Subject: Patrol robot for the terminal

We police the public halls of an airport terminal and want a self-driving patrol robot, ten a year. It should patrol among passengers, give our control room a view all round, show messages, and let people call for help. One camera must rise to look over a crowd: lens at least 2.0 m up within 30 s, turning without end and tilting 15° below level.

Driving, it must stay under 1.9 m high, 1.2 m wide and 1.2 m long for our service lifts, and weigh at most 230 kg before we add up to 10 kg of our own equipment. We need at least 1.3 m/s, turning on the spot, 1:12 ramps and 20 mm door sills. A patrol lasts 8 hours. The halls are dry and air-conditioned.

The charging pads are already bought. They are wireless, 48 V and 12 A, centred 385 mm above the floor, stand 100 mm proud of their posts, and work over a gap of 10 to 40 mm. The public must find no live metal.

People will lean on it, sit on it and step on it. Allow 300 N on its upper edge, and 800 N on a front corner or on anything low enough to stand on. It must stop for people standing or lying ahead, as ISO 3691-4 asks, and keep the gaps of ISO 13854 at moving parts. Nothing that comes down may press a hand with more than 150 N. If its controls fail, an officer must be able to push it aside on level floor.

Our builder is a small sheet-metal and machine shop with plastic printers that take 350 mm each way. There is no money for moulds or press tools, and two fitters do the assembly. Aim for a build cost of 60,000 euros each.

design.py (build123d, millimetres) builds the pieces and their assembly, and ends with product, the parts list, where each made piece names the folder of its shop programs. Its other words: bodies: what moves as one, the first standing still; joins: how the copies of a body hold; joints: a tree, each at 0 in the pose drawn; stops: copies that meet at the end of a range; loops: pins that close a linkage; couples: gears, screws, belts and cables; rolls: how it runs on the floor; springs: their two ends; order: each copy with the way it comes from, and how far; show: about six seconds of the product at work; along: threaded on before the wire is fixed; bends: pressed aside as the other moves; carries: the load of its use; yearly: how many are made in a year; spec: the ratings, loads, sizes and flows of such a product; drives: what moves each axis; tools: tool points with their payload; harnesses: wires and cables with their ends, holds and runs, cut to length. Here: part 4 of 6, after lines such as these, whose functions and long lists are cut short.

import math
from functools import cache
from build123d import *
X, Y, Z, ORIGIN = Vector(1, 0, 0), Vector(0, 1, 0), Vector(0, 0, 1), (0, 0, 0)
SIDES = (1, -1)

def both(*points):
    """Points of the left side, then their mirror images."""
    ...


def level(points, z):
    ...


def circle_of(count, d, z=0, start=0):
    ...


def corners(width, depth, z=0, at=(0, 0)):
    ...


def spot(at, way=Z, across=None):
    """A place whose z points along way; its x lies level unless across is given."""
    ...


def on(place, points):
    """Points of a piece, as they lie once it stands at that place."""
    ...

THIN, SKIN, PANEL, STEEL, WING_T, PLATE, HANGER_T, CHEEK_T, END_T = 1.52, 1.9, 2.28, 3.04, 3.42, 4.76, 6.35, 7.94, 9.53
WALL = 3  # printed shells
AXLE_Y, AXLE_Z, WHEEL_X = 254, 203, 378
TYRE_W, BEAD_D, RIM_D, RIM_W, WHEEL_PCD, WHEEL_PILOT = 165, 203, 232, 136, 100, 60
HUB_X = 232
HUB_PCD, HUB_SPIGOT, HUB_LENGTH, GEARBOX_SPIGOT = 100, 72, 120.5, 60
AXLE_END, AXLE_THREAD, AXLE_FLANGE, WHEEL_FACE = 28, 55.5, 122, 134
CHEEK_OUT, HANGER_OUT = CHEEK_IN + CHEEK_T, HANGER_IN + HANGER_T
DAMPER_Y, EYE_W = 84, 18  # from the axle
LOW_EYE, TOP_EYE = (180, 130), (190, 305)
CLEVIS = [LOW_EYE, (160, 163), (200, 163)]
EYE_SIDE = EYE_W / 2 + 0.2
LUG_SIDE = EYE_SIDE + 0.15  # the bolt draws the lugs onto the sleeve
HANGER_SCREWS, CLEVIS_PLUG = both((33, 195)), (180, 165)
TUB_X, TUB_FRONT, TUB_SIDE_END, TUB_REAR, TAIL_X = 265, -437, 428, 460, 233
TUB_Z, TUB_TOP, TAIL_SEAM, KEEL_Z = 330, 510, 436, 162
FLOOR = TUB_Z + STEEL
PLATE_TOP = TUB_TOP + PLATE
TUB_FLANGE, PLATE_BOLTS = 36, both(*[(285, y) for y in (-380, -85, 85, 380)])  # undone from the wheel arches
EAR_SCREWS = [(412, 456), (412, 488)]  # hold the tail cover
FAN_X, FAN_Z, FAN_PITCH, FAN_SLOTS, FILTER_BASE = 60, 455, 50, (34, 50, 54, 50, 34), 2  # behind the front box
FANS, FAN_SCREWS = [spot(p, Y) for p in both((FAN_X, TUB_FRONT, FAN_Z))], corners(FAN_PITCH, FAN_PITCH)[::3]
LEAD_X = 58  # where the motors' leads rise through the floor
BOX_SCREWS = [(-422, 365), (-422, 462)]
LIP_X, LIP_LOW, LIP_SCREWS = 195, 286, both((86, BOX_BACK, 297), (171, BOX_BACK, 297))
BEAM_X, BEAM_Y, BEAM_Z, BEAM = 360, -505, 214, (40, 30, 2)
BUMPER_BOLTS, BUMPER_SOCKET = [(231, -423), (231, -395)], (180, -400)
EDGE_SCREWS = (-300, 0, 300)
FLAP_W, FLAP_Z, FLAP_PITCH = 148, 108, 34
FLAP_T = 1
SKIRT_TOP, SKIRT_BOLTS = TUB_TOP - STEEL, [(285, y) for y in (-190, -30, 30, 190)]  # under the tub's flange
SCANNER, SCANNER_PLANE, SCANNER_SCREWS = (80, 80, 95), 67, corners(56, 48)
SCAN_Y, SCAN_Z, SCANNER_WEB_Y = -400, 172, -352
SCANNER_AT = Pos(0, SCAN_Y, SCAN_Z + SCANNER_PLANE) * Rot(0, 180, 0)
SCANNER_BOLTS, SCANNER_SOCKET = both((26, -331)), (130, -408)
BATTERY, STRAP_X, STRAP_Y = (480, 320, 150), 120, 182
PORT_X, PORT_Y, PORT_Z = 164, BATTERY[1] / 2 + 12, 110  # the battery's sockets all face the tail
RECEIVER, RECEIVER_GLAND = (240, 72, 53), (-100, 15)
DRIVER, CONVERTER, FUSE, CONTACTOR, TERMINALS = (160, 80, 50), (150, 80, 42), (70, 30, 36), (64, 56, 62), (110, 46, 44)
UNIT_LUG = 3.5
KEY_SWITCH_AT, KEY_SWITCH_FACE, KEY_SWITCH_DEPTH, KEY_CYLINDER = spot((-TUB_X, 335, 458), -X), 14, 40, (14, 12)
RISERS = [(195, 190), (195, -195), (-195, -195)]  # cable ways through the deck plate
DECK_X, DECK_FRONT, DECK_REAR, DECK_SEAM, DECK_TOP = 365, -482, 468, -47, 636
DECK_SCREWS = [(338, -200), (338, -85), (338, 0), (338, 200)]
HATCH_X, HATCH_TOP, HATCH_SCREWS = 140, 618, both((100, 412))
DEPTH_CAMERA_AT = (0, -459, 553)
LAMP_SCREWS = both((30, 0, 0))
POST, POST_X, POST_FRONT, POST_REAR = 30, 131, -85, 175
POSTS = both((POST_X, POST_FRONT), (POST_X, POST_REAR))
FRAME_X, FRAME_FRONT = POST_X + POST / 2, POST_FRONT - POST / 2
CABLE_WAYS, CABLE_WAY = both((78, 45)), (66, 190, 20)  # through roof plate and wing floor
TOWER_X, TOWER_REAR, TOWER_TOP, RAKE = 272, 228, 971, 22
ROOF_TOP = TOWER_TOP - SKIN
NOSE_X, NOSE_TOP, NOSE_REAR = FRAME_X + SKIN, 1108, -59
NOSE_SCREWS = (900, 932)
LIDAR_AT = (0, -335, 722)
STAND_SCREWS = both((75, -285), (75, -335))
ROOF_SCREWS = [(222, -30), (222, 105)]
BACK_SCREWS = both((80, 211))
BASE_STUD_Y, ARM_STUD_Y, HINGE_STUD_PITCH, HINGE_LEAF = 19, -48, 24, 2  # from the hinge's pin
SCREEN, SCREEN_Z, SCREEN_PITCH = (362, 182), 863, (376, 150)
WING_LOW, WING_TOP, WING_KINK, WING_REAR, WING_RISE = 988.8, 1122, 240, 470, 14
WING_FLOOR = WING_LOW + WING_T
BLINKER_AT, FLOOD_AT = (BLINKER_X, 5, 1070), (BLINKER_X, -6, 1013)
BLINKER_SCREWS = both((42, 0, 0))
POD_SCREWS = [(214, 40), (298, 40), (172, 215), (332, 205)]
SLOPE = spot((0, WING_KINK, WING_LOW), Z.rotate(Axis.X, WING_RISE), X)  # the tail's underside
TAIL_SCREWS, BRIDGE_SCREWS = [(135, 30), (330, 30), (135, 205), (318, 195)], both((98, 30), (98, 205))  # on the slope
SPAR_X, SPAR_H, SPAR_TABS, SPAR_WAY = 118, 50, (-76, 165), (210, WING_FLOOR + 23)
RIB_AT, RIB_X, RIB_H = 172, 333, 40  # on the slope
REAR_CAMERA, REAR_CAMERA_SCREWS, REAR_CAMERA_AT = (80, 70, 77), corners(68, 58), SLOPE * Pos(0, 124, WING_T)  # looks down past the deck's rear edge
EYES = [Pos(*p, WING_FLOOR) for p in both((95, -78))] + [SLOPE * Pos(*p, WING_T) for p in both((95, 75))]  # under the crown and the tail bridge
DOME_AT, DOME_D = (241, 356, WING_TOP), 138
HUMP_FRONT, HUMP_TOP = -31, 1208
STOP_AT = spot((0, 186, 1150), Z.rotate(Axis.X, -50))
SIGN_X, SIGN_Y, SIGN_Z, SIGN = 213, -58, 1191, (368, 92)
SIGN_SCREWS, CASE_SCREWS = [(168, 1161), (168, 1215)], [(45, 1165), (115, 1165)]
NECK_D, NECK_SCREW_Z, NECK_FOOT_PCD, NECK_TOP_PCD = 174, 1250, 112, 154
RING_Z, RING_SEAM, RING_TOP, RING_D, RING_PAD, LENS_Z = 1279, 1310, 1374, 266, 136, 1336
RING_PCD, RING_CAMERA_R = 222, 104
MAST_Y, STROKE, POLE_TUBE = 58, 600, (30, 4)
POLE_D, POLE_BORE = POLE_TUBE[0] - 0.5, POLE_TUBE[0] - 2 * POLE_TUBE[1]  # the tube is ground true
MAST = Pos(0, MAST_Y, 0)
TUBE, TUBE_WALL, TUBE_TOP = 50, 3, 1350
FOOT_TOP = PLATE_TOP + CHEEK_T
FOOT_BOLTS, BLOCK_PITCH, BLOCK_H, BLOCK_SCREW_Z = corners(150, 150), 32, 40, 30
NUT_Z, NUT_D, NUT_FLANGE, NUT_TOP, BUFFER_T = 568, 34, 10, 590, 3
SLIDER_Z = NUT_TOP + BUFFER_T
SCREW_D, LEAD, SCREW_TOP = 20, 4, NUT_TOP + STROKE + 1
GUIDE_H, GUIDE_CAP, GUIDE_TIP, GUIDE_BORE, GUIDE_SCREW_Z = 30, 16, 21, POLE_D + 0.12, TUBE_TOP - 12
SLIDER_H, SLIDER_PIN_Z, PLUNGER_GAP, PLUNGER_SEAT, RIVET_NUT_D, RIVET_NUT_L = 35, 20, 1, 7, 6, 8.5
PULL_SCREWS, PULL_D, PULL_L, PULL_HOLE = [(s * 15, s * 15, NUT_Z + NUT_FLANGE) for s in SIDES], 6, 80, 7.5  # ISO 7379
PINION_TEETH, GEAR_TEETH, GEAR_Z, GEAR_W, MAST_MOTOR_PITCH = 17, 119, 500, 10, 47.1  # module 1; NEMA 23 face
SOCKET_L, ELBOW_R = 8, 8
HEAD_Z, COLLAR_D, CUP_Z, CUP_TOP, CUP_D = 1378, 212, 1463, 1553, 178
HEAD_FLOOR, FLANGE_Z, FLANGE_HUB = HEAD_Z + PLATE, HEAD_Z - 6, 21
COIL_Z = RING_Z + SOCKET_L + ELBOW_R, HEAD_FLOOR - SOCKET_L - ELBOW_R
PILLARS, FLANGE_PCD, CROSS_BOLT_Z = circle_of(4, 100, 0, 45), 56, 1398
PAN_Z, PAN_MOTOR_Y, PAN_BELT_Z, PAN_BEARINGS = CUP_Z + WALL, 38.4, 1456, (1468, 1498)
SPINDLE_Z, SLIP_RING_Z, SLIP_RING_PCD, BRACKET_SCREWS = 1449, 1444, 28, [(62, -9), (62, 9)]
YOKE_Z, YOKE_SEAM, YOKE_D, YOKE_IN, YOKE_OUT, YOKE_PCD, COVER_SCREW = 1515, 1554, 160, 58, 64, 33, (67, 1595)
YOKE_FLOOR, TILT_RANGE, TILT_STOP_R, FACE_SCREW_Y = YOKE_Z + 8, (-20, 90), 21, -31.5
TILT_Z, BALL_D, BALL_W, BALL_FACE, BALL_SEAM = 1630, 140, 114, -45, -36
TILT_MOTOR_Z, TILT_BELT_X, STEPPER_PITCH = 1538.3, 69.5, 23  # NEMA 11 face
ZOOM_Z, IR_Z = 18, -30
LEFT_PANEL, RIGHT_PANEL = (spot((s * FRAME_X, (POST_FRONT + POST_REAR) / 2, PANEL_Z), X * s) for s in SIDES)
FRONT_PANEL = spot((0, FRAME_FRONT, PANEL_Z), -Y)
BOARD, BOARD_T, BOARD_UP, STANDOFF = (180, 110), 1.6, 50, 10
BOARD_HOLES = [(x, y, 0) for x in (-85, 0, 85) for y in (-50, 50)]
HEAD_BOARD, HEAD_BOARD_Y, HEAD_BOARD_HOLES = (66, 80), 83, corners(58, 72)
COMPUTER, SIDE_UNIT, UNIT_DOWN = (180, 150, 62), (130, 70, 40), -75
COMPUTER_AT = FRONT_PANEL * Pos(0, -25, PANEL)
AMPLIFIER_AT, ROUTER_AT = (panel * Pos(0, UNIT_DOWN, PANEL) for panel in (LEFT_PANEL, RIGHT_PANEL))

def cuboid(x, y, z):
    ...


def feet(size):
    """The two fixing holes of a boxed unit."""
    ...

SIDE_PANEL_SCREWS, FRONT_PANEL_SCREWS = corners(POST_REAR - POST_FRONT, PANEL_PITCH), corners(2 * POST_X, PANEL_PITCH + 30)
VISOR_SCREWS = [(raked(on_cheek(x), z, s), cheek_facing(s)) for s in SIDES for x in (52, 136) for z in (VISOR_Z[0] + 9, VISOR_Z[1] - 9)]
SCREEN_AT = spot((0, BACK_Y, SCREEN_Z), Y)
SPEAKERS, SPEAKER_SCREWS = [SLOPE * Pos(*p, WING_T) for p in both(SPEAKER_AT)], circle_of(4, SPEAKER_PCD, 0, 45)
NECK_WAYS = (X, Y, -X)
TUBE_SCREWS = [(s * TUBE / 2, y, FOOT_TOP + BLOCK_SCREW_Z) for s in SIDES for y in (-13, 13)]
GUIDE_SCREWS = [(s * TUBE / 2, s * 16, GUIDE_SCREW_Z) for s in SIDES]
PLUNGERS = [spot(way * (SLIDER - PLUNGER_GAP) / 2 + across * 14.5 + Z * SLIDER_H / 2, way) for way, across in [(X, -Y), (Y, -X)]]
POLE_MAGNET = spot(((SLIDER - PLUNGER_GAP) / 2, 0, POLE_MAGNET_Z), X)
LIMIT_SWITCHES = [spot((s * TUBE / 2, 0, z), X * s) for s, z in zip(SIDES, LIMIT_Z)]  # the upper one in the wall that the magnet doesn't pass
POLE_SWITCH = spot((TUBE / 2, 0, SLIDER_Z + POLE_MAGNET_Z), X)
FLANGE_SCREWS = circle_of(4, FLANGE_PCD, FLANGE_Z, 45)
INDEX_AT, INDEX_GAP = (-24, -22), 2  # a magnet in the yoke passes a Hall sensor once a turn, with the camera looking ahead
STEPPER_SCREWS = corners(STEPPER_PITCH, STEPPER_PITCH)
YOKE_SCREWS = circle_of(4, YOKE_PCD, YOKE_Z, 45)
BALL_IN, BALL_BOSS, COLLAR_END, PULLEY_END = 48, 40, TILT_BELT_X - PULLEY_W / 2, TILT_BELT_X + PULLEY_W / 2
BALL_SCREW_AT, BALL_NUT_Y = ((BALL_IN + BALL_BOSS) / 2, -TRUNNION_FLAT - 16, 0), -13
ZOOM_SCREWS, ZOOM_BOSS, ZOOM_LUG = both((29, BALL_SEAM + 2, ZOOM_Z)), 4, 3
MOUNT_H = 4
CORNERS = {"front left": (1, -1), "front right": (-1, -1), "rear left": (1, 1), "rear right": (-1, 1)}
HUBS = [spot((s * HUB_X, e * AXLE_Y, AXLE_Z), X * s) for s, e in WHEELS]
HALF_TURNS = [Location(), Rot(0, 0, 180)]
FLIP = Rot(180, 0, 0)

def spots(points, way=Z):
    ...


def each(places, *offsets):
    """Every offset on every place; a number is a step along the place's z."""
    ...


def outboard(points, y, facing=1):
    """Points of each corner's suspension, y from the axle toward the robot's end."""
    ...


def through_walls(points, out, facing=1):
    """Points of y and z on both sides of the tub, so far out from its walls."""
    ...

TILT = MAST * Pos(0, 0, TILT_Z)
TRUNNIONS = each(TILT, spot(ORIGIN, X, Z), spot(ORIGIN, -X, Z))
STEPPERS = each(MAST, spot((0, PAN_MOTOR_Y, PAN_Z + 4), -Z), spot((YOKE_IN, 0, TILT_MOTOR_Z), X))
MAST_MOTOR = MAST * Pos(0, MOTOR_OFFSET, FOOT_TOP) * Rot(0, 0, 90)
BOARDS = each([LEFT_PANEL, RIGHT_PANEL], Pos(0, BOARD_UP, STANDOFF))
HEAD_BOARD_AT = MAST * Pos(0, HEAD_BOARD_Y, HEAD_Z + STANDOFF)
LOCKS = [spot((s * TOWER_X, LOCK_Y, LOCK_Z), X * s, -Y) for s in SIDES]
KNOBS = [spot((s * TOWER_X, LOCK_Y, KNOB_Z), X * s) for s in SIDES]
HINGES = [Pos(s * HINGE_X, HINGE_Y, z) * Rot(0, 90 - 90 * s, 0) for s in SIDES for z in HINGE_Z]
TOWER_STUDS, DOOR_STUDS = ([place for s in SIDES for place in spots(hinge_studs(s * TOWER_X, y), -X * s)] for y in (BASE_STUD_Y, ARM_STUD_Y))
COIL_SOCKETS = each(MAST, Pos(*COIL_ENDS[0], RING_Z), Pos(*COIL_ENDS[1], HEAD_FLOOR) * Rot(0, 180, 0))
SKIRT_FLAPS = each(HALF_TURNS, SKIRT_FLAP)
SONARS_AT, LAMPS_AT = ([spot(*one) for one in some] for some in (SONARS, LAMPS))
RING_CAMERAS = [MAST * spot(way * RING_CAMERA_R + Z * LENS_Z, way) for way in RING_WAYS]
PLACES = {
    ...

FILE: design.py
    "Door stop": [Pos(TOWER_X - 2 * SKIN, 0), Pos(SKIN - TOWER_X, 0)],
    **dict.fromkeys(("Hinge base", "Hinge arm"), HINGES),
    "Tower stud": TOWER_STUDS,
    "Door stud": DOOR_STUDS,
    "Hinge base nut": each(TOWER_STUDS, SKIN + HINGE_LEAF),
    "Hinge arm nut": each(DOOR_STUDS, SKIN + HINGE_LEAF),
    **dict.fromkeys(("Lock barrel", "Lock plug", "Lock cam"), LOCKS),
    "Lock nut": each(LOCKS, FLIP * Pos(0, 0, SKIN)),
    "Door knob": KNOBS,
    "Roof edging": spots(level(CABLE_WAYS, ROOF_TOP - PLATE)),
    "Wing edging": spots(level(CABLE_WAYS, WING_LOW)),
    "Wing spacer": spots(level(POSTS, ROOF_TOP)),
    "Wing spar": spots([(s * SPAR_X - PLATE / 2, 0, 0) for s in SIDES], X),
    "Spar grommet": spots([(s * SPAR_X - PLATE / 2, *SPAR_WAY) for s in SIDES], X),
    "Wing rib": [SLOPE * spot((0, RIB_AT, WING_T), Y)],
    "Blinker": spots(both(BLINKER_AT), -Y),
    "Flood lamp": spots(both(FLOOD_AT), -Y),
    "Speaker": SPEAKERS,
    "Rear camera": [REAR_CAMERA_AT],
    "Lifting eye": EYES,
    "Eye nut": each(EYES, FLIP * Pos(0, 0, WING_T)),
    "Fan": FANS,
    "Fan filter": each(FANS, FLIP * Pos(0, 0, STEEL)),
    "Dome aerial": spots(both(DOME_AT)),
    "Aerial nut": each(spots(both(DOME_AT), -Z), WALL),
    "Stop button": [STOP_AT],
    "Stop button nut": each(STOP_AT * FLIP, WALL),
    "Sign": [spot((0, SIGN_Y, SIGN_Z), -Y)],
    **dict.fromkeys(("Neck", "Ring base", "Ring cover", "Mast tube", "Pole", "Lead nut", "Head flange", "Slip ring bracket", "Collar", "Cup", "Pan base", "Pan spindle", "Yoke"), [MAST]),
    "Ring camera": RING_CAMERAS,
    "Lens window": each(RING_CAMERAS, RING_PAD - RING_CAMERA_R),
    "Mast foot": each(MAST, PLATE_TOP),
    "Mast block": each(MAST, FOOT_TOP),
    "Mast buffer": each(MAST, FOOT_TOP + BLOCK_H, NUT_TOP),
    **dict.fromkeys(("Screw bearing inner", "Screw bearing outer"), each(MAST, FOOT_TOP + 8, FOOT_TOP)),
    "Lead screw": [MAST * Rot(0, 0, 90)],
    "Mast gear": each(MAST * Rot(0, 0, 90), GEAR_Z),
    "Gear key": each(MAST * Rot(0, 0, 90), Pos(3.5, 0, GEAR_Z + GEAR_W / 2)),
    "Gear spacer": each(MAST, GEAR_Z + GEAR_W),
    "Gear nut": each(MAST * FLIP, -GEAR_Z),
    **dict.fromkeys(("Mast motor", "Mast rotor"), [MAST_MOTOR]),
    "Mast pinion": each(MAST_MOTOR, GEAR_Z - 1 - FOOT_TOP),
    "Mast slider": each(MAST, SLIDER_Z),
    "Slider plunger": each(MAST * Pos(0, 0, SLIDER_Z), *PLUNGERS),
    "Pole magnet": each(MAST * Pos(0, 0, SLIDER_Z) * POLE_MAGNET, -3),
    "Pull screw": each(MAST, *spots(PULL_SCREWS)),
    "Slider pin": [MAST * spot((0, s * (POLE_BORE / 2 + 0.3), SLIDER_Z + SLIDER_PIN_Z), Y * s) for s in SIDES],
    "Screw steady": each(MAST, SCREW_TOP),
    "Mast guide": each(MAST, TUBE_TOP),
    "Wiper": each(MAST, TUBE_TOP + GUIDE_CAP - 7),
    "Neck nut": [MAST * spot(way * (TUBE / 2) + Z * NECK_SCREW_Z, way) for way in NECK_WAYS],
    "Limit switch": each(MAST, *LIMIT_SWITCHES),
    "Pole switch": each(MAST, POLE_SWITCH),
    "Coiled lead": each(MAST * Rot(0, 0, -90), COIL_Z[0]),
    "Lead elbow": each(COIL_SOCKETS, SOCKET_L),
    "Coil socket": COIL_SOCKETS,
    "Coil socket nut": [socket * Pos(0, 0, sheet) for socket, sheet in zip(COIL_SOCKETS, (WALL, PLATE))],
    "Head plate": each(MAST, HEAD_Z),
    "Flange nut": each(MAST, *spots(level(FLANGE_SCREWS, HEAD_FLOOR))),
    "Cross nut": each(MAST, spot((0, -FLANGE_HUB, CROSS_BOLT_Z), -Y)),
    "Pillar": each(MAST, *spots(level(PILLARS, HEAD_FLOOR))),
    "Head board": [HEAD_BOARD_AT],
    "Head standoff": each(HEAD_BOARD_AT, *spots(level(HEAD_BOARD_HOLES, -STANDOFF))),
    **dict.fromkeys(("Slip ring", "Slip ring rotor"), each(MAST, SLIP_RING_Z)),
    **dict.fromkeys(("Pan bearing inner", "Pan bearing outer"), each(MAST, *PAN_BEARINGS)),
    **dict.fromkeys(("Stepper", "Stepper shaft"), STEPPERS),
    "Pan circlip": each(MAST, PAN_BEARINGS[0] - 1.2),
    "Index sensor": [MAST * Pos(*INDEX_AT, PAN_Z + 4)],
    "Index magnet": [MAST * Pos(*INDEX_AT, YOKE_Z)],
    "Motor pulley": [STEPPERS[0] * Pos(0, 0, PAN_Z + 4 - PAN_BELT_Z), STEPPERS[1] * Pos(0, 0, TILT_BELT_X - YOKE_IN)],
    **dict.fromkeys(("Pan pulley", "Pan belt"), each(MAST, PAN_BELT_Z)),
    "Tilt pulley": each(TRUNNIONS[0], TILT_BELT_X),
    "Tilt belt": each(TRUNNIONS[0] * Rot(0, 0, 90), TILT_BELT_X),
    "Drive trunnion": TRUNNIONS[:1],
    "Cable trunnion": TRUNNIONS[1:],
    "Tilt circlip": each(TRUNNIONS[0], BALL_BOSS - 1) + each(TRUNNIONS[1], BALL_IN - 1) + each(TRUNNIONS[0], PULLEY_END),
    "Trunnion nut": [TILT * spot((BALL_SCREW_AT[0], BALL_NUT_Y, 0), Y)],
    **dict.fromkeys(("Tilt bearing inner", "Tilt bearing outer"), each(TRUNNIONS, YOKE_OUT - 5)),
    "Yoke cover": each(MAST, *HALF_TURNS),
    **dict.fromkeys(("Ball", "Ball face"), [TILT]),
    "Camera window": [TILT * spot((0, BALL_FACE, 0), -Y)],

    "Zoom block": [TILT * spot((0, BALL_SEAM - 2, ZOOM_Z), -Y)],
    "Camera lamp": [TILT * spot((0, BALL_SEAM - 2, IR_Z), -Y)],
}

SCREWS = {  # name: size, places
    "Hub bolt": ("ISO4762 M8x30", each(HUBS, *spots(circle_of(4, HUB_PCD, 10, 45)))),
    "Wheel bolt": ("ISO4017 M12x25", each(HUBS, *spots(circle_of(4, WHEEL_PCD, WHEEL_FACE + 10)))),
    "Clevis screw": ("ISO7380 M8x55", outboard(CLEVIS, DAMPER_Y + EYE_SIDE + PLATE)),
    "Damper bolt": ("ISO4762 M8x40", outboard([TOP_EYE], DAMPER_Y - LUG_SIDE - PLATE, -1)),
    "Bumper bolt": ("ISO4762 M6x14", spots(level(both(*BUMPER_BOLTS), TUB_Z - PLATE), -Z)),
    "Edge screw": ("ISO4762 M5x8", spots([(x, BEAM_Y - BEAM[0] / 2 + BEAM[2], BEAM_Z + 5) for x in EDGE_SCREWS], Y)),
    "Flap screw": ("ISO7380 M4x12", each(SKIRT_FLAPS, *spots(both((FLAP_PITCH / 2, 0, FLAP_T))))),
    "Hanger screw": ("ISO7380 M6x6", [spot((x, e * (AXLE_Y + HANGER_OUT), z), Y * e) for e in SIDES for x, z in HANGER_SCREWS]),
    "Clevis plug": ("ISO7380 M5x6", outboard([CLEVIS_PLUG], DAMPER_Y + EYE_SIDE + PLATE)),
    "Scanner screw": ("ISO4762 M5x12", each(SCANNER_AT, *spots(level(SCANNER_SCREWS, -PLATE), -Z))),
    "Scanner bolt": ("ISO4762 M6x14", spots(level(SCANNER_BOLTS, TUB_Z - PLATE), -Z)),
    "Box screw": ("ISO7380 M5x8", through_walls(BOX_SCREWS, THIN)),
    "Lip screw": ("ISO7380 M5x8", spots(LIP_SCREWS, -Y)),
    "Skirt bolt": ("ISO4762 M6x12", spots(level(both(*SKIRT_BOLTS), SKIRT_TOP - PLATE), -Z)),
    "Ear screw": ("ISO7380 M5x8", through_walls(EAR_SCREWS, 0)),
    "Fan screw": ("ISO7380 M4x12", each(FANS, *spots(level(FAN_SCREWS, -STEEL - FILTER_BASE), -Z))),
    "Strap bolt": ("ISO4762 M6x12", spots(corners(2 * STRAP_X, 2 * STRAP_Y, FLOOR + STEEL))),
    "Plate bolt": ("ISO4762 M6x14", spots(level(PLATE_BOLTS, TUB_TOP - STEEL), -Z)),
    "Post bolt": ("ISO4762 M8x20", spots(level(POSTS, TUB_TOP), -Z)),
    "Foot bolt": ("ISO4762 M8x14", each(MAST, *spots(level(FOOT_BOLTS, TUB_TOP), -Z))),
    "Panel screw": ("ISO7380 M5x10", each([LEFT_PANEL, RIGHT_PANEL], *spots(level(SIDE_PANEL_SCREWS, PANEL))) + each(FRONT_PANEL, *spots(level(FRONT_PANEL_SCREWS, PANEL)))),
    "Board screw": ("ISO7380 M3x6", each(BOARDS, *spots(level(BOARD_HOLES, BOARD_T)))),
    "Unit screw": ("ISO4762 M4x8", each([AMPLIFIER_AT, ROUTER_AT], *spots(level(feet(SIDE_UNIT), UNIT_LUG))) + each(COMPUTER_AT, *spots(level(feet(COMPUTER), UNIT_LUG)))),
    "Lamp screw": ("ISO7380 M4x8", each(LAMPS_AT, *spots(level(LAMP_SCREWS, -SKIN), -Z))),
    "Depth screw": ("ISO7380 M3x8", each(Pos(DEPTH_CAMERA_AT), *spots(both((22.5, 29, 0)), Y))),
    "Deck screw": ("ISO7380 M5x10", spots(level(both(*DECK_SCREWS), TUB_TOP), -Z)),
    "Hatch screw": ("ISO7380 M5x10", spots(level(HATCH_SCREWS, TUB_TOP), -Z)),
    "Stand screw": ("TAPPING 4.2x13", spots(level(STAND_SCREWS, DECK_TOP - SKIN), -Z)),
    "Lidar screw": ("ISO7380 M4x10", each(Pos(LIDAR_AT), *spots(both((30, 0, -4)), -Z))),
    "Visor screw": ("ISO7380 M3x6", each([spot(*one) for one in VISOR_SCREWS], THIN)),
    "Nose screw": ("ISO7380 M5x10", [spot((s * NOSE_X, POST_FRONT, z), X * s) for s in SIDES for z in NOSE_SCREWS]),
    "Tower screw": ("ISO7380 M5x8", spots(level(BACK_SCREWS, DECK_TOP + SKIN))),
    "Roof screw": ("ISO7380 M5x10", spots(level(both(*ROOF_SCREWS) + BACK_SCREWS, ROOF_TOP - PLATE), -Z)),
    "Screen screw": ("ISO7380 M3x8", each(SCREEN_AT * FLIP, *spots(corners(*SCREEN_PITCH, STANDOFF + 2)))),
    "Knob screw": ("ISO7380 M4x8", each(KNOBS, FLIP * Pos(0, 0, SKIN))),
    "Cam screw": ("ISO7380 M5x8", each(LOCKS, FLIP * Pos(0, 0, 14.1))),
    "Wing bolt": ("ISO4762 M8x45", spots(level(POSTS, WING_FLOOR))),
    "Shell screw": ("TAPPING 4.2x13", spots(level(both(*POD_SCREWS), WING_LOW), -Z) + each(SLOPE, *spots(level(both(*TAIL_SCREWS) + BRIDGE_SCREWS, 0), -Z))),
    "Blinker screw": ("ISO7380 M4x8", each(spots(both(BLINKER_AT, FLOOD_AT), Y), *spots(level(BLINKER_SCREWS, WALL)))),
    "Grille screw": ("ISO7380 M4x8", each(SPEAKERS, *spots(level(SPEAKER_SCREWS, -WING_T), -Z))),
    "Rear camera screw": ("ISO7380 M4x10", each(REAR_CAMERA_AT, *spots(level(REAR_CAMERA_SCREWS, -WING_T), -Z))),
    "Case screw": ("TAPPING 4.2x13", spots(both(*[(x, HUMP_FRONT - WALL, z) for x, z in CASE_SCREWS]), -Y)),
    "Sign screw": ("ISO7380 M4x8", spots(both(*[(x, SIGN_Y + 14 + WALL, z) for x, z in SIGN_SCREWS]), Y)),
    "Neck foot screw": ("TAPPING 4.2x13", each(MAST, *spots(circle_of(4, NECK_FOOT_PCD, HUMP_TOP + WALL, 45)))),
    "Neck screw": ("ISO4762 M4x12", [MAST * spot(way * (TUBE / 2 + 4) + Z * NECK_SCREW_Z, way) for way in NECK_WAYS]),
    "Ring screw": ("TAPPING 4.2x13", each(MAST, *spots(circle_of(4, NECK_TOP_PCD, RING_Z + WALL, 45)))),
    "Ring cover screw": ("TAPPING 4.2x13", each(MAST, *spots(circle_of(3, RING_PCD, RING_SEAM - WALL), -Z))),
    "Ring camera screw": ("ISO7380 M3x8", each(RING_CAMERAS, *spots(both((12, 0, -4)), -Z))),
    "Block screw": ("ISO7380 M5x16", each(MAST, *spots(corners(BLOCK_PITCH, BLOCK_PITCH, PLATE_TOP), -Z))),
    "Tube screw": ("ISO7380 M5x12", [MAST * spot(p, (p[0], 0, 0)) for p in TUBE_SCREWS]),
    "Guide screw": ("ISO7380 M4x12", [MAST * spot(p, (p[0], 0, 0)) for p in GUIDE_SCREWS]),
    "Mast motor screw": ("ISO4762 M4x12", each(MAST_MOTOR, *spots(corners(MAST_MOTOR_PITCH, MAST_MOTOR_PITCH, 5)))),
    "Steady screw": ("ISO4762 M6x20", each(MAST, SCREW_TOP + 12)),
    "Flange screw": ("ISO7380 M4x14", each(MAST, *spots(FLANGE_SCREWS, -Z))),
    "Cross bolt": ("ISO4762 M6x50", each(MAST, spot((0, FLANGE_HUB, CROSS_BOLT_Z), Y))),
    "Pole screw": ("ISO4026 M5x6", each(MAST, spot((-POLE_D / 2 - 6, 0, CROSS_BOLT_Z), -X))),
    "Pillar screw": ("ISO7380 M4x12", each(MAST, *spots(level(PILLARS, HEAD_Z), -Z))),
    "Bracket screw": ("ISO7380 M3x8", each(MAST, *spots(level(BRACKET_SCREWS, HEAD_Z), -Z))),
    "Slip ring screw": ("ISO7380 M3x5", each(MAST, *spots(circle_of(3, SLIP_RING_PCD, SLIP_RING_Z + 2)))),
    "Head board screw": ("ISO7380 M3x6", each(HEAD_BOARD_AT, *spots(level(HEAD_BOARD_HOLES, BOARD_T)))),
    "Pan base screw": ("ISO4762 M4x20", each(MAST, *spots(level(PILLARS, PAN_Z + 4)))),
    "Pan motor screw": ("ISO4762 M2.5x8", each(STEPPERS[0], *spots(level(STEPPER_SCREWS, 4)))),
    "Tilt motor screw": ("ISO4762 M2.5x10", each(STEPPERS[1], *spots(level(STEPPER_SCREWS, YOKE_OUT - YOKE_IN)))),
    "Yoke screw": ("ISO7380 M4x14", each(MAST, *spots(level(YOKE_SCREWS, YOKE_FLOOR)))),
    "Tilt stop screw": ("TAPPING 2.9x9.5", [TILT * spot((s * YOKE_OUT, 0, TILT_STOP_R), X * s) for s in SIDES]),
    "Face screw": ("TAPPING 2.9x13", [TILT * spot((s * (BALL_W / 2 - 3), FACE_SCREW_Y, 0), X * s) for s in SIDES]),
    "Pulley screw": ("ISO4026 M3x5", each(MAST, spot((0, -14.98, PAN_BELT_Z + 7), -Y))),
    "Cover screw": ("TAPPING 2.9x9.5", each(each(MAST, *HALF_TURNS), *spots(both((COVER_SCREW[0], -31, COVER_SCREW[1])), -Y))),
    "Zoom screw": ("TAPPING 2.9x9.5", each(TILT * Pos(0, ZOOM_LUG), *spots(ZOOM_SCREWS, Y))),
    "Trunnion screw": ("ISO4026 M4x16", [TILT * spot(BALL_SCREW_AT, -Y)]),
}
PLACES.update({name: places for name, (_, places) in SCREWS.items()})
PLACES["Slot nut"] = each(PLACES["Panel screw"], -PANEL) + each(PLACES["Nose screw"], -SKIN)
PLACES["Panel nut"] = each(PLACES["Unit screw"], FLIP * Pos(0, 0, UNIT_LUG + PANEL))


def place_of(copy):
    name, number = copy.rsplit("-", 1)
    return PLACES[name][int(number) - 1]


# ---------------------------------------------------------------- wiring
#
# Rails
#   CHARGE  48 V, 12 A  inductive receiver > 15 A fuse > the battery's charging port
#   BAT     48 V, 40 A  battery > 50 A fuse > isolator; stays on after a stop; 10 A fuse > converter
#   DRIVE   48 V, 34 A  BAT > two contactors in series > two 30 A fuses > motor drivers
#   +24V    15 A        converter > fuse board > computer 5 A, router 2 A, amplifier 3 A, V_MAST 4 A, V_SAFETY 8 A
#   V_LIFT (mast motor), V_STEP (pan and tilt motors), V_BRAKE (wheel brakes)  24 V through the contacts of K1 and K2 in series
#   V_SENS, V_LAMP, V_DISP, V_HEAD, V_STOP, V_TOW  24 V behind the safety board's resettable fuses; +5V is made on the safety and head boards
# Loads and their cables
#   wheel motors, brakes, Hall sensors, encoders   front and rear driver    Phases and Feedback of each corner
#   drivers' commands, STO and brake supply; fans  safety board             Front chassis, Rear chassis
#   contactors, key switch; bumper                 safety board             Rear chassis; Front chassis, Bumper
#   drivers' brake release inputs, 0.6 A each      key switch, from V_TOW   Brake release
#   mast motor with its brake and encoder          own driver, on CAN       Mast
#   limit and pole switches, stop button, sign     safety board             Mast, Hump
#   BMS: charge, current, temperature, receiver    safety board, RS-485     Rear chassis; the receiver reports to the BMS through Charging
#   sonars and corner lamps                        safety board             Front deck, Rear deck
#   blinkers, flood lamps; speakers                safety board; amplifier  Wing
#   call button; microphone; screen                safety board; amplifier  Nose, Screen
#   field outputs: lidar; low scanner; rear camera safety board             Lidar field; Low scanner, Front chassis; Wing
#   lidar, depth and ring cameras, router          computer                 a cable each
#   pan and tilt motors, encoders, index, zoom     head board, on own CAN   Coil feed, coiled lead, Head feed, Pan motor, Slip ring, Yoke
# Stop circuit: two channels, each with a force-guided relay and a controller of its own
#   A  V_STOP > key switch's break contact > first contact of the stop button > K1 > first controller
#   B  V_STOP > second controller > K2 > second contact of the stop button > GND; a short between the channels trips the fuse
#   Either relay alone opens its contactor, takes away its STO channel, and cuts the power of mast, pan, tilt and wheel brakes.
#   Each controller pulls in only if it has seen the other channel's relay and contactor open, and, after the button, a press of the reset key.
# Edge and fields: each has an output for each controller, and FAST, FORWARD and REVERSE are on only while both controllers agree
#   FAST, 1.53 m/s and full torque, needs the pole down, the rear field free, and 1 m free ahead in both planes, 172 and 760 over the floor.
#     The low plane meets the lying 200 and the standing 400 test piece of ISO 3691-4; 0.12 m of response, 0.35 m of braking and 0.25 m of allowance make 0.72 m.
#   FORWARD needs the low scanner's near field free: 0.15 m ahead of the edge, over the whole width of the toe guards.
#   REVERSE needs the rear camera's field free: from the floor up, 1.1 m wide, and from the deck's shadow to 0.5 m behind the tyres.
#   Without FAST the drivers hold 0.15 m/s and 6.5 N m of driving torque a wheel: 128 N in all, where a tyre needs 300 N to climb a foot. Braking isn't limited.
#     Turning on the spot takes more, and so waits for FAST and for silent side sonars. A wheel that this limit holds back for 0.1 s drops its driver's STALL line.
#   A pressed edge, or a stall from a touch on any side, drops both relays. They pull in again at standstill without the direction last driven.
#   To push the robot on level ground, the key switch over the right rear wheel is turned: it opens channel A, and lifts all four brakes without any controller.
#     That takes 28 W from the battery, whose last fifth no patrol uses. With the isolator off, the brakes stay on.
# Mast: the servo lowers with its current limited to 100 N. MAST_LOW comes from the pole itself; NUT_LOW without it means that the head hangs, and the nut goes back up to it.

HARNESSES, MOUNTS, SOCKETS = [], [], {}
MOUTHS = {  # width, height and depth of each standard plug's socket
    **{f"JST {kind} {n}": (n * pitch + more, height, depth) for n in range(2, 11) for kind, pitch, more, height, depth in [("GH", 1.25, 1.4, 4.3, 3), ("PH", 2, 1.9, 4.6, 4.5), ("XH", 2.5, 2.4, 5.8, 5)]},
    "Micro-Fit 2x5": (16, 7, 6), "Mini-Fit 2x1": (9.7, 5.5, 9), "Mini-Fit 2x2": (9.7, 9.7, 9), "MR60": (19.1, 8.1, 8), "XT60": (15.8, 8.4, 8), "XT90": (21.1, 10.1, 10), "SB50": (35.6, 16.1, 15),
    "pluggable 3.81 2": (8.5, 11.1, 6), "pluggable 5.08 2": (10.3, 15.1, 8), "RJ45": (11.9, 10.5, 13), "USB-A": (12.5, 5.1, 12), "USB-C": (8.4, 2.6, 6.5), "micro USB": (6.9, 1.9, 6)}
COLOURS = {"GND": "black", "0V": "black", "CANH": "yellow", "CANL": "green", "RS_A": "white", "RS_B": "blue", "TX_P": "white", "TX_N": "orange", "RX_P": "grey", "RX_N": "green"}
SPARE_COLOURS = "brown orange yellow green blue violet grey white pink turquoise".split()
ETHERNET, CAN, BUS = "TX_P TX_N RX_P RX_N", "CANH CANL", "GND RS_A RS_B"
COMMANDS = f"{CAN} V_BRAKE GND RUN_A RUN_B FORWARD REVERSE FAST"
LOW_FIELDS = "V_SENS GND LOW_A LOW_B NEAR_A NEAR_B"
PAIR, PAIRS = "2x0.08 screened twisted-pair robot cable", "4x0.08 screened twisted-pair robot cable"  # 120 ohm for CAN, 100 ohm for Ethernet
FINE_CABLES = {PAIR: 2.2, PAIRS: 2.6}
CONTROL, DATA = "{n}x0.14 cable", "{n}x0.14 twisted-pair cable"  # one jacketed cable to each unit, with a core for each net
PANEL_X, LANE_Z, ROOF_LOW = FRAME_X + PANEL, 735, ROOF_TOP - PLATE
FREE_LENGTHS = {  # from each end or hold to the next, in the order of the runs
    "Battery": [41, 295, 250], "Fuse to isolator": [185], "Isolator to contactor": [185], "Contactor link": [320], "Contactor to block": [135], "Standby feed": [400],
    "Rear supply": [305], "Front supply": [210, 165, 165, 170, 130, 370], "Converter output": [470, 80], "Charging": [265, 220, 220, 200, 135, 270, 205], "Phases, front left": [200],
    "Feedback, front left": [210], "Phases, front right": [200], "Feedback, front right": [210], "Phases, rear left": [200], "Feedback, rear left": [210],
    "Phases, rear right": [200], "Feedback, rear right": [210], "Bumper": [115, 165], "Low scanner": [135], "Front chassis": [110, 90, 365, 250, 230, 275, 255, 75, 215],
    "Rear chassis": [110, 375, 215, 140, 145, 195, 115, 170, 245, 215], "Brake release": [155, 260, 270, 265, 230], "Front deck": [155, 335, 135, 165, 310, 165, 170, 155, 175, 235, 155, 210],
    "Rear deck": [155, 365, 135, 165, 310, 165, 175, 150, 175, 225, 150, 205], "24 V": [135, 250, 215, 180, 270, 70, 160, 210, 240], "Router network": [270], "Sound": [285],
    "Depth camera": [275, 155], "Lidar": [280], "Lidar field": [400], "Mast": [85, 245, 245, 80, 330, 140, 170], "Screen": [175], "Nose": [275, 135, 165, 170, 275, 185],
    "Wing": [145, 140, 120, 130, 195, 85, 175, 165, 110, 195, 110, 150, 150, 155, 135, 155, 135], "Aerial 1": [395, 220, 195, 140], "Aerial 2": [330, 185, 195, 140],
    "Hump": [270, 205, 95, 190, 265], "Left cameras": [255, 270, 270, 285, 170, 170, 170], "Right cameras": [255, 285, 270, 270, 170, 170, 170],
    "Coil feed": [150, 295, 155, 185, 280], "Drive bus": [330], "Head feed": [150], "Slip ring": [70], "Pan motor": [165, 155], "Yoke": [100, 90, 165, 130], "Camera lamp": [50],
}


def plug(copy, by, at, out, row=X, **more):
    """An end on a bought unit, in that unit's own coordinates."""
    if by in MOUTHS:
        width, height, depth = MOUTHS[by]
        contacts = cuboid((-width / 3, width / 3), (-height / 8, height / 8), (-depth, -0.5))
        SOCKETS.setdefault(copy.rsplit("-", 1)[0], {})[at] = spot(at, out, row) * (cuboid((-width / 2, width / 2), (-height / 2, height / 2), (-depth, 1)) - contacts)
    origin, at, out, row = (Vector(p) for p in on(place_of(copy), [ORIGIN, at, out, row]))
    return {"on": copy, "by": by, "at": list(at), "out": list(out - origin), "row": list(row - origin), **more}


def header(ref, board_name="Safety board", **more):
    return {"board": f"{board_name}-1", "ref": ref, **more}


def tie(host, at, facing, along, d=4):
    """A cable tie on a stick-on mount, round a bundle of that diameter."""
    MOUNTS.append((host, spot(at, facing, along)))
    return {"tie": f"Tie mount-{len(MOUNTS)}", "at": list(Vector(at) + Vector(facing) * (MOUNT_H + d / 2 + 0.2)), "along": list(along)}


def tub_tie(side, y, z, along, d=4):
    return tie("Tub-1", (side * (TUB_X - STEEL), y, z), -X * side, along, d)


def deck_tie(x, y, along, d=4):
    return tie("Deck plate-1", (x, y, PLATE_TOP), Z, along, d)


def outer_tie(side, y, d=4, z=LANE_Z):
    return tie(f"Side panel-{SIDES.index(side) + 1}", (side * PANEL_X, y, z), X * side, -Z, d)


def inner_tie(side, y, z, d=4):
    return tie(f"Side panel-{SIDES.index(side) + 1}", (side * FRAME_X, y, z), -X * side, -Z, d)


def roof_tie(x, d=4):
    return tie("Roof plate-1", (x, -80, ROOF_LOW), -Z, -Y, d)


def wing_tie(x, y, along, d=4):
    return tie("Wing floor-1", (x, y, WING_FLOOR), Z, along, d)


def mast_tie(way, z, d):
    return tie("Mast tube-1", Vector(0, MAST_Y, z) + way * (TUBE / 2), way, Z, d)


def harness(name, after, stations, runs, wires=(), cables=(), cover="ties"):
    """Ends and holds by name; runs through them; wires and cables as (from, to, kind, amps, nets or diameter). Pins are taken in turn."""
    ends = {key: station for key, station in stations.items() if "along" not in station}
    pins = {key: iter((1, 2, 3, 6) if end.get("by") == "RJ45" else range(1, 30)) for key, end in ends.items()}
    lengths = iter(FREE_LENGTHS.get(name, ()))

    def cores(a, b, nets):
        colour = lambda k, net: COLOURS.get(net) or ("red" if net.startswith(("+", "V_", "BAT", "DRIVE")) else SPARE_COLOURS[k % 10])
        return [(net, str(next(pins[a])), str(next(pins[b])), colour(k, net)) for k, net in enumerate(nets.split())]

    def via(run):
        stops = [item for stop in run[:-1] for item in ([stop, next(lengths, 0)] if isinstance(stop, str) else [list(stop)])] + [run[-1]]
        return {"via": stops, "cover": cover} if cover else stops

    HARNESSES.append({
        "name": name, "after": after, "ends": ends, "holds": {key: station for key, station in stations.items() if key not in ends}, "runs": [via(run) for run in runs],
        "wires": [[net, f"{a}.{p}", f"{b}.{q}", f"{size} {colour}", amps] for a, b, size, amps, nets in wires for net, p, q, colour in cores(a, b, nets)],
        "cables": [{"kind": kind.format(n=len(str(nets).split())), "from": a, "to": b, **({"d": FINE_CABLES[kind]} if kind in FINE_CABLES else {}),
                    **({"cores": [[*core, amps] for core in cores(a, b, nets)]} if isinstance(nets, str) else {"d": nets, "amps": amps})} for a, b, kind, amps, nets in cables]})


def link(name, after, a, way, b, kind, amps, nets):
    """Wires or one cable from end to end, past these points and holds."""
    holds = {f"tie {k}": stop for k, stop in enumerate(way) if isinstance(stop, dict)}
    run = ["a", *(f"tie {k}" if isinstance(stop, dict) else stop for k, stop in enumerate(way)), "b"]
    harness(name, after, {"a": a, "b": b, **holds}, [run], cover="ties" if "cable" not in kind and " " in nets else None, **{"cables" if "cable" in kind else "wires": [("a", "b", kind, amps, nets)]})


# In the tub
IN_TUB, MAIN, BRANCH = "Strap bolt-1", "10 mm2 silicone", "4 mm2 silicone"
BEFORE_BATTERY = "Isolator nut-1"  # for the supply and charging cables, deep in the narrow gap beside the battery
harness("Battery", IN_TUB,
        {"pack": plug("Battery-1", "SB50", (0, PORT_Y, PORT_Z), Y), "fuse": plug("Main fuse-1", "ferrule", (-22, 0, FUSE[2]), Z),
         "block": plug("Terminal block-1", "ferrule", (-46, 0, TERMINALS[2]), Z), "fork": {"at": [0, 245, FLOOR + 110], "along": [0, 1, 0]}},
        [["pack", "fork"], ["fork", (40, 280, 445), (170, 235, 450), "fuse"], ["fork", (-40, 278, 445), (-150, 280, 445), "block"]],
        [("pack", "fuse", MAIN, 40, "BAT"), ("pack", "block", MAIN, 40, "0V")], cover=None)
link("Fuse to isolator", IN_TUB, plug("Main fuse-1", "ferrule", (22, 0, FUSE[2]), Z), [(195, 295, 420), (175, 358, 420)], plug("Isolator-1", "ferrule", (-5, 0, -45), -Z), MAIN, 40, "BAT")
link("Isolator to contactor", IN_TUB, plug("Isolator-1", "ferrule", (5, 0, -45), -Z), [(160, 392, 430), (150, 345, 450)], plug("Contactor-1", "ferrule", (15, -15, CONTACTOR[2]), Z), MAIN, 40, "BAT")
link("Contactor link", IN_TUB, plug("Contactor-1", "ferrule", (-15, 15, CONTACTOR[2]), Z), [(90, 296, 470), (-72, 298, 470)], plug("Contactor-2", "ferrule", (0, -17, CONTACTOR[2]), Z), MAIN, 34, "DRIVE_LINK")
link("Contactor to block", IN_TUB, plug("Contactor-2", "ferrule", (7, 7, CONTACTOR[2]), Z), [(-150, 303, 445)], plug("Terminal block-1", "ferrule", (-27, 0, TERMINALS[2]), Z), MAIN, 34, "DRIVE")
link("Standby feed", IN_TUB, plug("Contactor-1", "ferrule", (15, 15, CONTACTOR[2]), Z), [(90, 316, 465), (-145, 318, 465)], plug("Terminal block-1", "ferrule", (-13, 0, TERMINALS[2]), Z), MAIN, 7, "BAT")
link("Rear supply", IN_TUB, plug("Terminal block-1", "ferrule", (44, 0, TERMINALS[2]), Z, pitch=9), [(-150, 368, 430), (-20, 300, 415), (0, 292, 380)],
     plug("Motor driver-2", "XT90", (0, -DRIVER[1] / 2, 25), -Y), BRANCH, 17, "DRIVE 0V")
harness("Front supply", BEFORE_BATTERY,
        {"block": plug("Terminal block-1", "ferrule", (14, 0, TERMINALS[2]), Z, pitch=8), "driver": plug("Motor driver-1", "XT90", (0, -DRIVER[1] / 2, 25), -Y),
         "converter": plug("Converter-1", "pluggable 5.08 2", (CONVERTER[0] / 2, 26, 22), X, Y), **{f"tie {k}": tub_tie(-1, y, 420, -Y, 10) for k, y in enumerate((230, 70, -90, -215))}},
        [["block", (-192, 335, 440), (-240, 290, 418), "tie 0", "tie 1", "tie 2", (-246, -170, 375), "converter"], ["tie 2", "tie 3", (-225, -262, 425), (-40, -262, 420), (0, -285, 385), "driver"]],
        [("block", "driver", BRANCH, 17, "DRIVE 0V"), ("block", "converter", "1.5 mm2", 7, "BAT 0V")])
link("Converter output", IN_TUB, plug("Converter-1", "Mini-Fit 2x2", (CONVERTER[0] / 2, -12, 22), X, Y),
     [(-180, -188, 400), (*RISERS[2], TUB_TOP), (-195, -185, 560), (-170, -75, 650), outer_tie(-1, -66, 7)], header("J1", "Fuse board", after="@right panel"), "AWG16", 7.5, "+24V GND +24V GND")
harness("Charging", BEFORE_BATTERY,
        {"receiver": plug("Charge receiver-1", "lead", (*RECEIVER_GLAND, -10), -Z, pitch=4), "fuse": plug("Charge fuse-1", "ferrule", (-FUSE[0] / 2, 0, 24), -X, Y, pitch=10),
         "pack": plug("Battery-1", "XT60", (10 - PORT_X, PORT_Y, PORT_Z), Y, after=IN_TUB), "data": plug("Battery-1", "JST XH 2", (-12 - PORT_X, PORT_Y, PORT_Z), Y, after=IN_TUB),
         **{f"tie {k}": tub_tie(-1, y, 352, Y, 7) for k, y in enumerate((-290, -80, 130, 320))}},
        [["receiver", (-130, -385, 405), (-230, -365, 395), "tie 0", "tie 1", "tie 2", "tie 3", (-255, 400, 357), "fuse"],
         ["tie 2", (-240, 215, 365), (-185, 250, 415), "pack"], ["tie 2", (-235, 195, 375), (-195, 215, 425), "data"]],
        [(a, b, "2.5 mm2 silicone", 12, net) for a, b, net in [("receiver", "fuse", "+RECEIVER"), ("fuse", "pack", "+CHARGE"), ("receiver", "pack", "0V")]],
        [("receiver", "data", PAIR, 0.05, "CHARGE_CANH CHARGE_CANL")])
for k, (corner, (s, e)) in enumerate(CORNERS.items()):
    for title, x, socket_x, by, kind, amps, nets in [("Phases", LEAD_X + 7, 64, "MR60", "3x1.5 robot cable", 10, "U V W"),
                                                     ("Feedback", LEAD_X - 7, 40, "Micro-Fit 2x5", "10x0.14 screened cable", 0.3, "+5V GND HALL_U HALL_V HALL_W ENC_A ENC_B ENC_Z BRAKE_P BRAKE_N")]:
        link(f"{title}, {corner}", IN_TUB, plug(f"Gearmotor-{k + 1}", "lead", (0, 30, x - HUB_X + END_T), Y), [(s * x, e * AXLE_Y, TUB_Z - 10), (s * x, e * (AXLE_Y + 25), FLOOR + 30)],
             plug(f"Motor driver-{k // 2 + 1}", by, (s * e * socket_x, -DRIVER[1] / 2, 34), -Y), kind, amps, nets)
link("Bumper", "Bumper bolt-1", plug("Safety edge-1", "lead", (225, 0, 11), Y), [(228, -460, 234), tie("Bumper arm left-1", (250 - PLATE, -418, 232), -X, Y), (215, -368, 225), (184, -392, 235)],
     plug("Bumper socket-1", "M12 4", (0, 0, SOCKET_L), Z), "4x0.25 robot cable", 0.01, "V_STOP EDGE_A EDGE_B GND")
link("Low scanner", "Scanner bolt-1", plug("Low scanner-1", "lead", (-SCANNER[0] / 2, SCANNER_SOCKET[1] - SCAN_Y, 14), -X, Y), [(112, SCANNER_SOCKET[1], 234)],
     plug("Scanner socket-1", "M12 8", (0, 0, SOCKET_L), Z), "6x0.25 cable", 0.25, LOW_FIELDS)
harness("Front chassis", IN_TUB,
        {"board": header("J2", after="@left panel"), "driver": plug("Motor driver-1", "JST XH 10", (-DRIVER[0] / 2, -18, 30), -X, Y),
         "edge": plug("Bumper socket-1", "lead", (0, 0, -8), -Z), "lane": outer_tie(1, -66, 12), "foot": outer_tie(1, -66, 12, 648),
         "wall": tub_tie(1, -260, 440, -Y, 12), "front": tie("Front wall-1", (160, TUB_FRONT, 477), Y, -X, 7),
         "scanner": plug("Scanner socket-1", "lead", (0, 0, -8), -Z), **{f"fan {k}": plug(f"Fan-{k}", "JST PH 2", (-30, 22, 14), -X, Y) for k in (1, 2)}},
        [["board", (190, -55, 785), "lane", "foot", (168, -80, 595), (195, -180, 555), (*RISERS[1], TUB_TOP), (215, -205, 460), "wall", (200, -345, 400), "driver"],
         ["wall", (230, -360, 420), (186, -394, 385), "edge"], ["wall", (215, -365, 432), (140, -402, 395), "scanner"],
         ["wall", (252, -390, 470), (215, -428, 477), "front", "fan 1"], ["front", (115, -402, 470), (10, -402, 475), "fan 2"]],
        cables=[("board", "driver", DATA, 0.6, f"{COMMANDS} STALL_A"), ("board", "edge", CONTROL, 0.01, "V_STOP EDGE_A EDGE_B GND"), *(("board", f"fan {k}", CONTROL, 0.1, "V_LAMP FAN") for k in (1, 2)),
                ("board", "scanner", CONTROL, 0.25, LOW_FIELDS)])
harness("Rear chassis", IN_TUB,
        {"board": header("J5", after="@left panel"), "driver": plug("Motor driver-2", "JST XH 10", (DRIVER[0] / 2, 18, 30), X, Y),
         **{f"coil {k}": plug(f"Contactor-{k}", "JST XH 4", (CONTACTOR[0] / 2, 0, 45), X, Y) for k in (1, 2)}, "release": plug("Key switch-1", "ferrule", (-4.5, 0, -KEY_SWITCH_DEPTH), -Z, Y, pitch=5),
         "bms": plug("Battery-1", "JST XH 3", (PORT_X, PORT_Y, PORT_Z), Y),
         "lane": outer_tie(1, 156, 12), "wall": tub_tie(1, 255, 440, Y, 12), **{f"tail {s}": tie("Tail wall-1", (s * 55, TUB_REAR - STEEL, 415), -Y, -X, 8) for s in SIDES}, "floor": tie("Tub-1", (215, 410, FLOOR), Z, -X, 11)},
        [["board", (190, 145, 785), "lane", (180, 180, 600), (*RISERS[0], TUB_TOP), (215, 200, 460), "wall", (250, 330, 385), (248, 385, 350), "floor", (130, 405, 360), "driver"],
         ["floor", (150, 392, 372), "coil 1"], ["floor", (140, 438, 390), "tail 1", "tail -1", (-112, 410, 392), "coil 2"], ["tail -1", (-135, 425, 460), (-172, 362, 470), "release"],
         ["wall", (240, 285, 460), (200, 262, 485), (168, 212, 470), "bms"]],
        cables=[("board", "driver", DATA, 0.6, f"{COMMANDS} STALL_B"), *(("board", f"coil {k + 1}", CONTROL, 0.2, f"RUN_{c} GND CHECK_{c} OPEN_{c}") for k, c in enumerate("AB")),
                ("board", "release", CONTROL, 1.2, "V_STOP PARKED V_TOW"), ("board", "bms", DATA, 0.02, "RS_A RS_B GND")])
harness("Brake release", IN_TUB,
        {"switch": plug("Key switch-1", "ferrule", (4.5, 0, -KEY_SWITCH_DEPTH), -Z, Y, pitch=5), **{f"tie {k}": tub_tie(-1, y, 470, -Y, 3) for k, y in enumerate((240, -10, -270))},
         **{f"driver {k + 1}": plug(f"Motor driver-{k + 1}", "ferrule", (s * DRIVER[0] / 2, -20, 30), X * s, Y) for k, s in enumerate(SIDES)}},
        [["switch", (-188, 305, 466), (-235, 275, 470), "tie 0", "tie 1", "tie 2", (-220, -335, 460), (-140, -360, 385), "driver 1"], ["switch", (-150, 338, 470), (-118, 352, 420), (-120, 362, 375), "driver 2"]],
        [("switch", f"driver {k}", "AWG22", 0.6, "TOW") for k in (1, 2)], cover=None)

# In the deck: the left side, left end, right end and right side of each half
for name, ref, lane, e, sonars, lamps in [("Front deck", "J3", -88, -1, (3, 1, 2, 4), (1, 2)), ("Rear deck", "J6", 178, 1, (5, 7, 8, 6), (3, 4))]:
    harness(name, "@left panel",
            {"board": header(ref, keyed="both have the same pins"), "lane": outer_tie(1, lane, 12),
             **{f"tie {k}": deck_tie(x, e * y, along, d) for k, (x, y, along, d) in enumerate([(285, 170, Y * e, 12), (270, 300, Y * e, 11), (150, 385, -X, 8), (-150, 385, -X, 8), (-280, 320, -Y * e, 4)])},
             **{f"sonar {k}": plug(f"Sonar-{n}", "JST PH 4", (0, 0, -26), -Z) for k, n in enumerate(sonars)},
             **{f"lamp {k}": plug(f"Corner lamp-{n}", "JST PH 2", ORIGIN, -Z) for k, n in enumerate(lamps)}},
            [["board", (195, lane - e * 18, 810), "lane", (170, lane, 620), (265, e * 100, 550), "tie 0", "tie 1", (220, e * 360, 530), "tie 2", "tie 3", (-235, e * 360, 535), "tie 4", (-290, e * 255, 565), "sonar 3"],
             ["tie 0", (295, e * 220, 565), "sonar 0"], ["tie 1", (262, e * 365, 560), "lamp 0"], ["tie 1", (200, e * 390, 560), "sonar 1"],
             ["tie 3", (-190, e * 400, 555), "sonar 2"], ["tie 3", (-255, e * 378, 560), "lamp 1"]],
            cables=[("board", f"sonar {k}", DATA, 0.03, "V_SENS " + BUS) for k in range(4)] + [("board", f"lamp {k}", CONTROL, 0.07, "V_LAMP MARKER") for k in range(2)])


# In the tower
def computer_port(by, x, side, depth=33):
    return plug("Computer-1", by, (x, side * COMPUTER[1] / 2, depth), Y * side)


def under(unit_name, by, x, **more):
    return plug(f"{unit_name}-1", by, (x, -SIDE_UNIT[1] / 2, 24), -Y, **more)


IN_TOWER = "Computer-1"
harness("24 V", IN_TOWER,
        {"fuses": header("J2", "Fuse board"), "computer": computer_port("pluggable 5.08 2", -28, -1), "router": under("Router", "pluggable 3.81 2", 15), "amplifier": under("Amplifier", "pluggable 3.81 2", 5),
         "safety": header("J1"), "right lane": outer_tie(-1, 150, 8), "left lane": outer_tie(1, -44, 5),
         "tie 0": deck_tie(-170, 95, -Y, 8), "tie 1": deck_tie(-85, -52, X, 7), "tie 2": deck_tie(85, -52, X, 6)},
        [["fuses", (-205, 135, 790), "right lane", (-165, 145, 580), "tie 0", (-155, -30, 525), "tie 1", "tie 2", (150, -50, 560), "left lane", (185, -42, 765), "safety"],
         ["tie 0", (-172, 40, 560), "router"], ["tie 1", (-35, -80, 540), (-28, -135, 590), "computer"],
         ["tie 2", (150, -10, 530), (172, 50, 570), "amplifier"]],
        [*(("fuses", load, "AWG18", amps, f"V_{load.upper()} GND") for load, amps in [("computer", 2.5), ("router", 0.4), ("amplifier", 2)]),
         ("fuses", "safety", "AWG16", 5.7, "V_SAFETY GND"), ("fuses", "safety", "AWG18", 3, "V_MAST GND")])
link("Router network", IN_TOWER, under("Router", "RJ45", 48), [(-150, -10, 580), (-90, -60, 570), (-68, -115, 585)], computer_port("RJ45", -65, -1), "Cat6 cable", 0, 5)
link("Sound", IN_TOWER, under("Amplifier", "USB-C", -25), [(150, 10, 580), (90, -60, 570), (68, -115, 585)], computer_port("USB-A", 65, -1), "USB cable", 0.1, 3.5)
link("Depth camera", IN_TOWER, plug("Depth camera-1", "USB-C", (0, 0, -25), -Z), [(0, -300, 535), deck_tie(0, -192, Y), (5, -140, 560)], computer_port("USB-A", 5, -1), "USB cable", 0.7, 4)
link("Lidar", "@front deck", plug("Lidar-1", "lead", (0, 51.5, 9), Y), [(0, -225, 745), (0, -205, 850), (0, -178, 875)], computer_port("RJ45", 0, 1, 44), "Cat6 cable", 0, 5)

link("Lidar field", "@front deck", plug("Lidar-1", "lead", (9, 50.7, 9), Y), [(25, -235, 735), (120, -200, 745), (172, -125, 762), (190, -68, 822)], header("J12"), "4x0.14 cable", 0.2, "V_SENS GND FIELD_A FIELD_B")
harness("Mast", IN_TOWER,
        {"board": header("J4"), "supply": header("J13"), "motor": plug("Mast motor-1", "JST XH 2", (5, -12, 115), Z), "power": plug("Mast motor-1", "Mini-Fit 2x1", (5, 12, 115), Z),
         "limit": plug("Limit switch-1", "lead", (0, 0, 21.2), Z), "pole": plug("Pole switch-1", "lead", (0, 0, 21.2), Z), "lane": outer_tie(1, 134, 8), "deck": deck_tie(120, 125, -X, 8)},
        [["board", (185, 132, 765), "lane", (160, 130, 560), "deck", (70, 125, 560), (45, 128, 670), "motor"], ["supply", (190, 118, 765), "lane"],
         ["deck", (70, 140, 570), (45, 150, 690), (5, 138, 708), "power"], ["deck", (85, 100, 540), (80, 62, 570), "limit"], ["deck", (92, 108, 550), (84, 66, 610), "pole"]],
        [("supply", "power", "AWG18", 3, "V_LIFT GND")], [("board", "motor", PAIR, 0.1, CAN), ("board", "limit", CONTROL, 0.02, "V_SENS GND NUT_LOW"), ("board", "pole", CONTROL, 0.02, "V_SENS GND MAST_LOW")])
link("Screen", "@back", plug("Screen-1", "JST PH 4", (-165, 20, -22), -Z), [(180, 200, 885), (195, 135, 865)], header("J11"), DATA, 0.9, "V_DISP " + BUS)
harness("Nose", "@nose",
        {"button": plug("Call button-1", "JST XH 2", (0, 0, -32), -Z), "microphone": plug("Microphone-1", "lead", (0, 0, -12), -Z), "board": header("J7"), "amplifier": under("Amplifier", "JST PH 2", -52),
         "roof": roof_tie(100), "upper": inner_tie(1, -25, 865), "lower": inner_tie(1, -25, 705, 4)},
        [["button", (40, -220, 930), (100, -125, 955), "roof", (125, -35, 925), "upper", "lower", (142, -20, 620), (165, -10, 612), "amplifier"],
         ["microphone", (45, -220, 955), (100, -130, 960), "roof"], ["roof", (135, -35, 930), (185, -25, 890), "board"]],
        [("board", "button", "AWG24", 0.01, "CALL GND")], [("amplifier", "microphone", "2x0.14 screened cable", 0.01, "MIC_P MIC_N")])
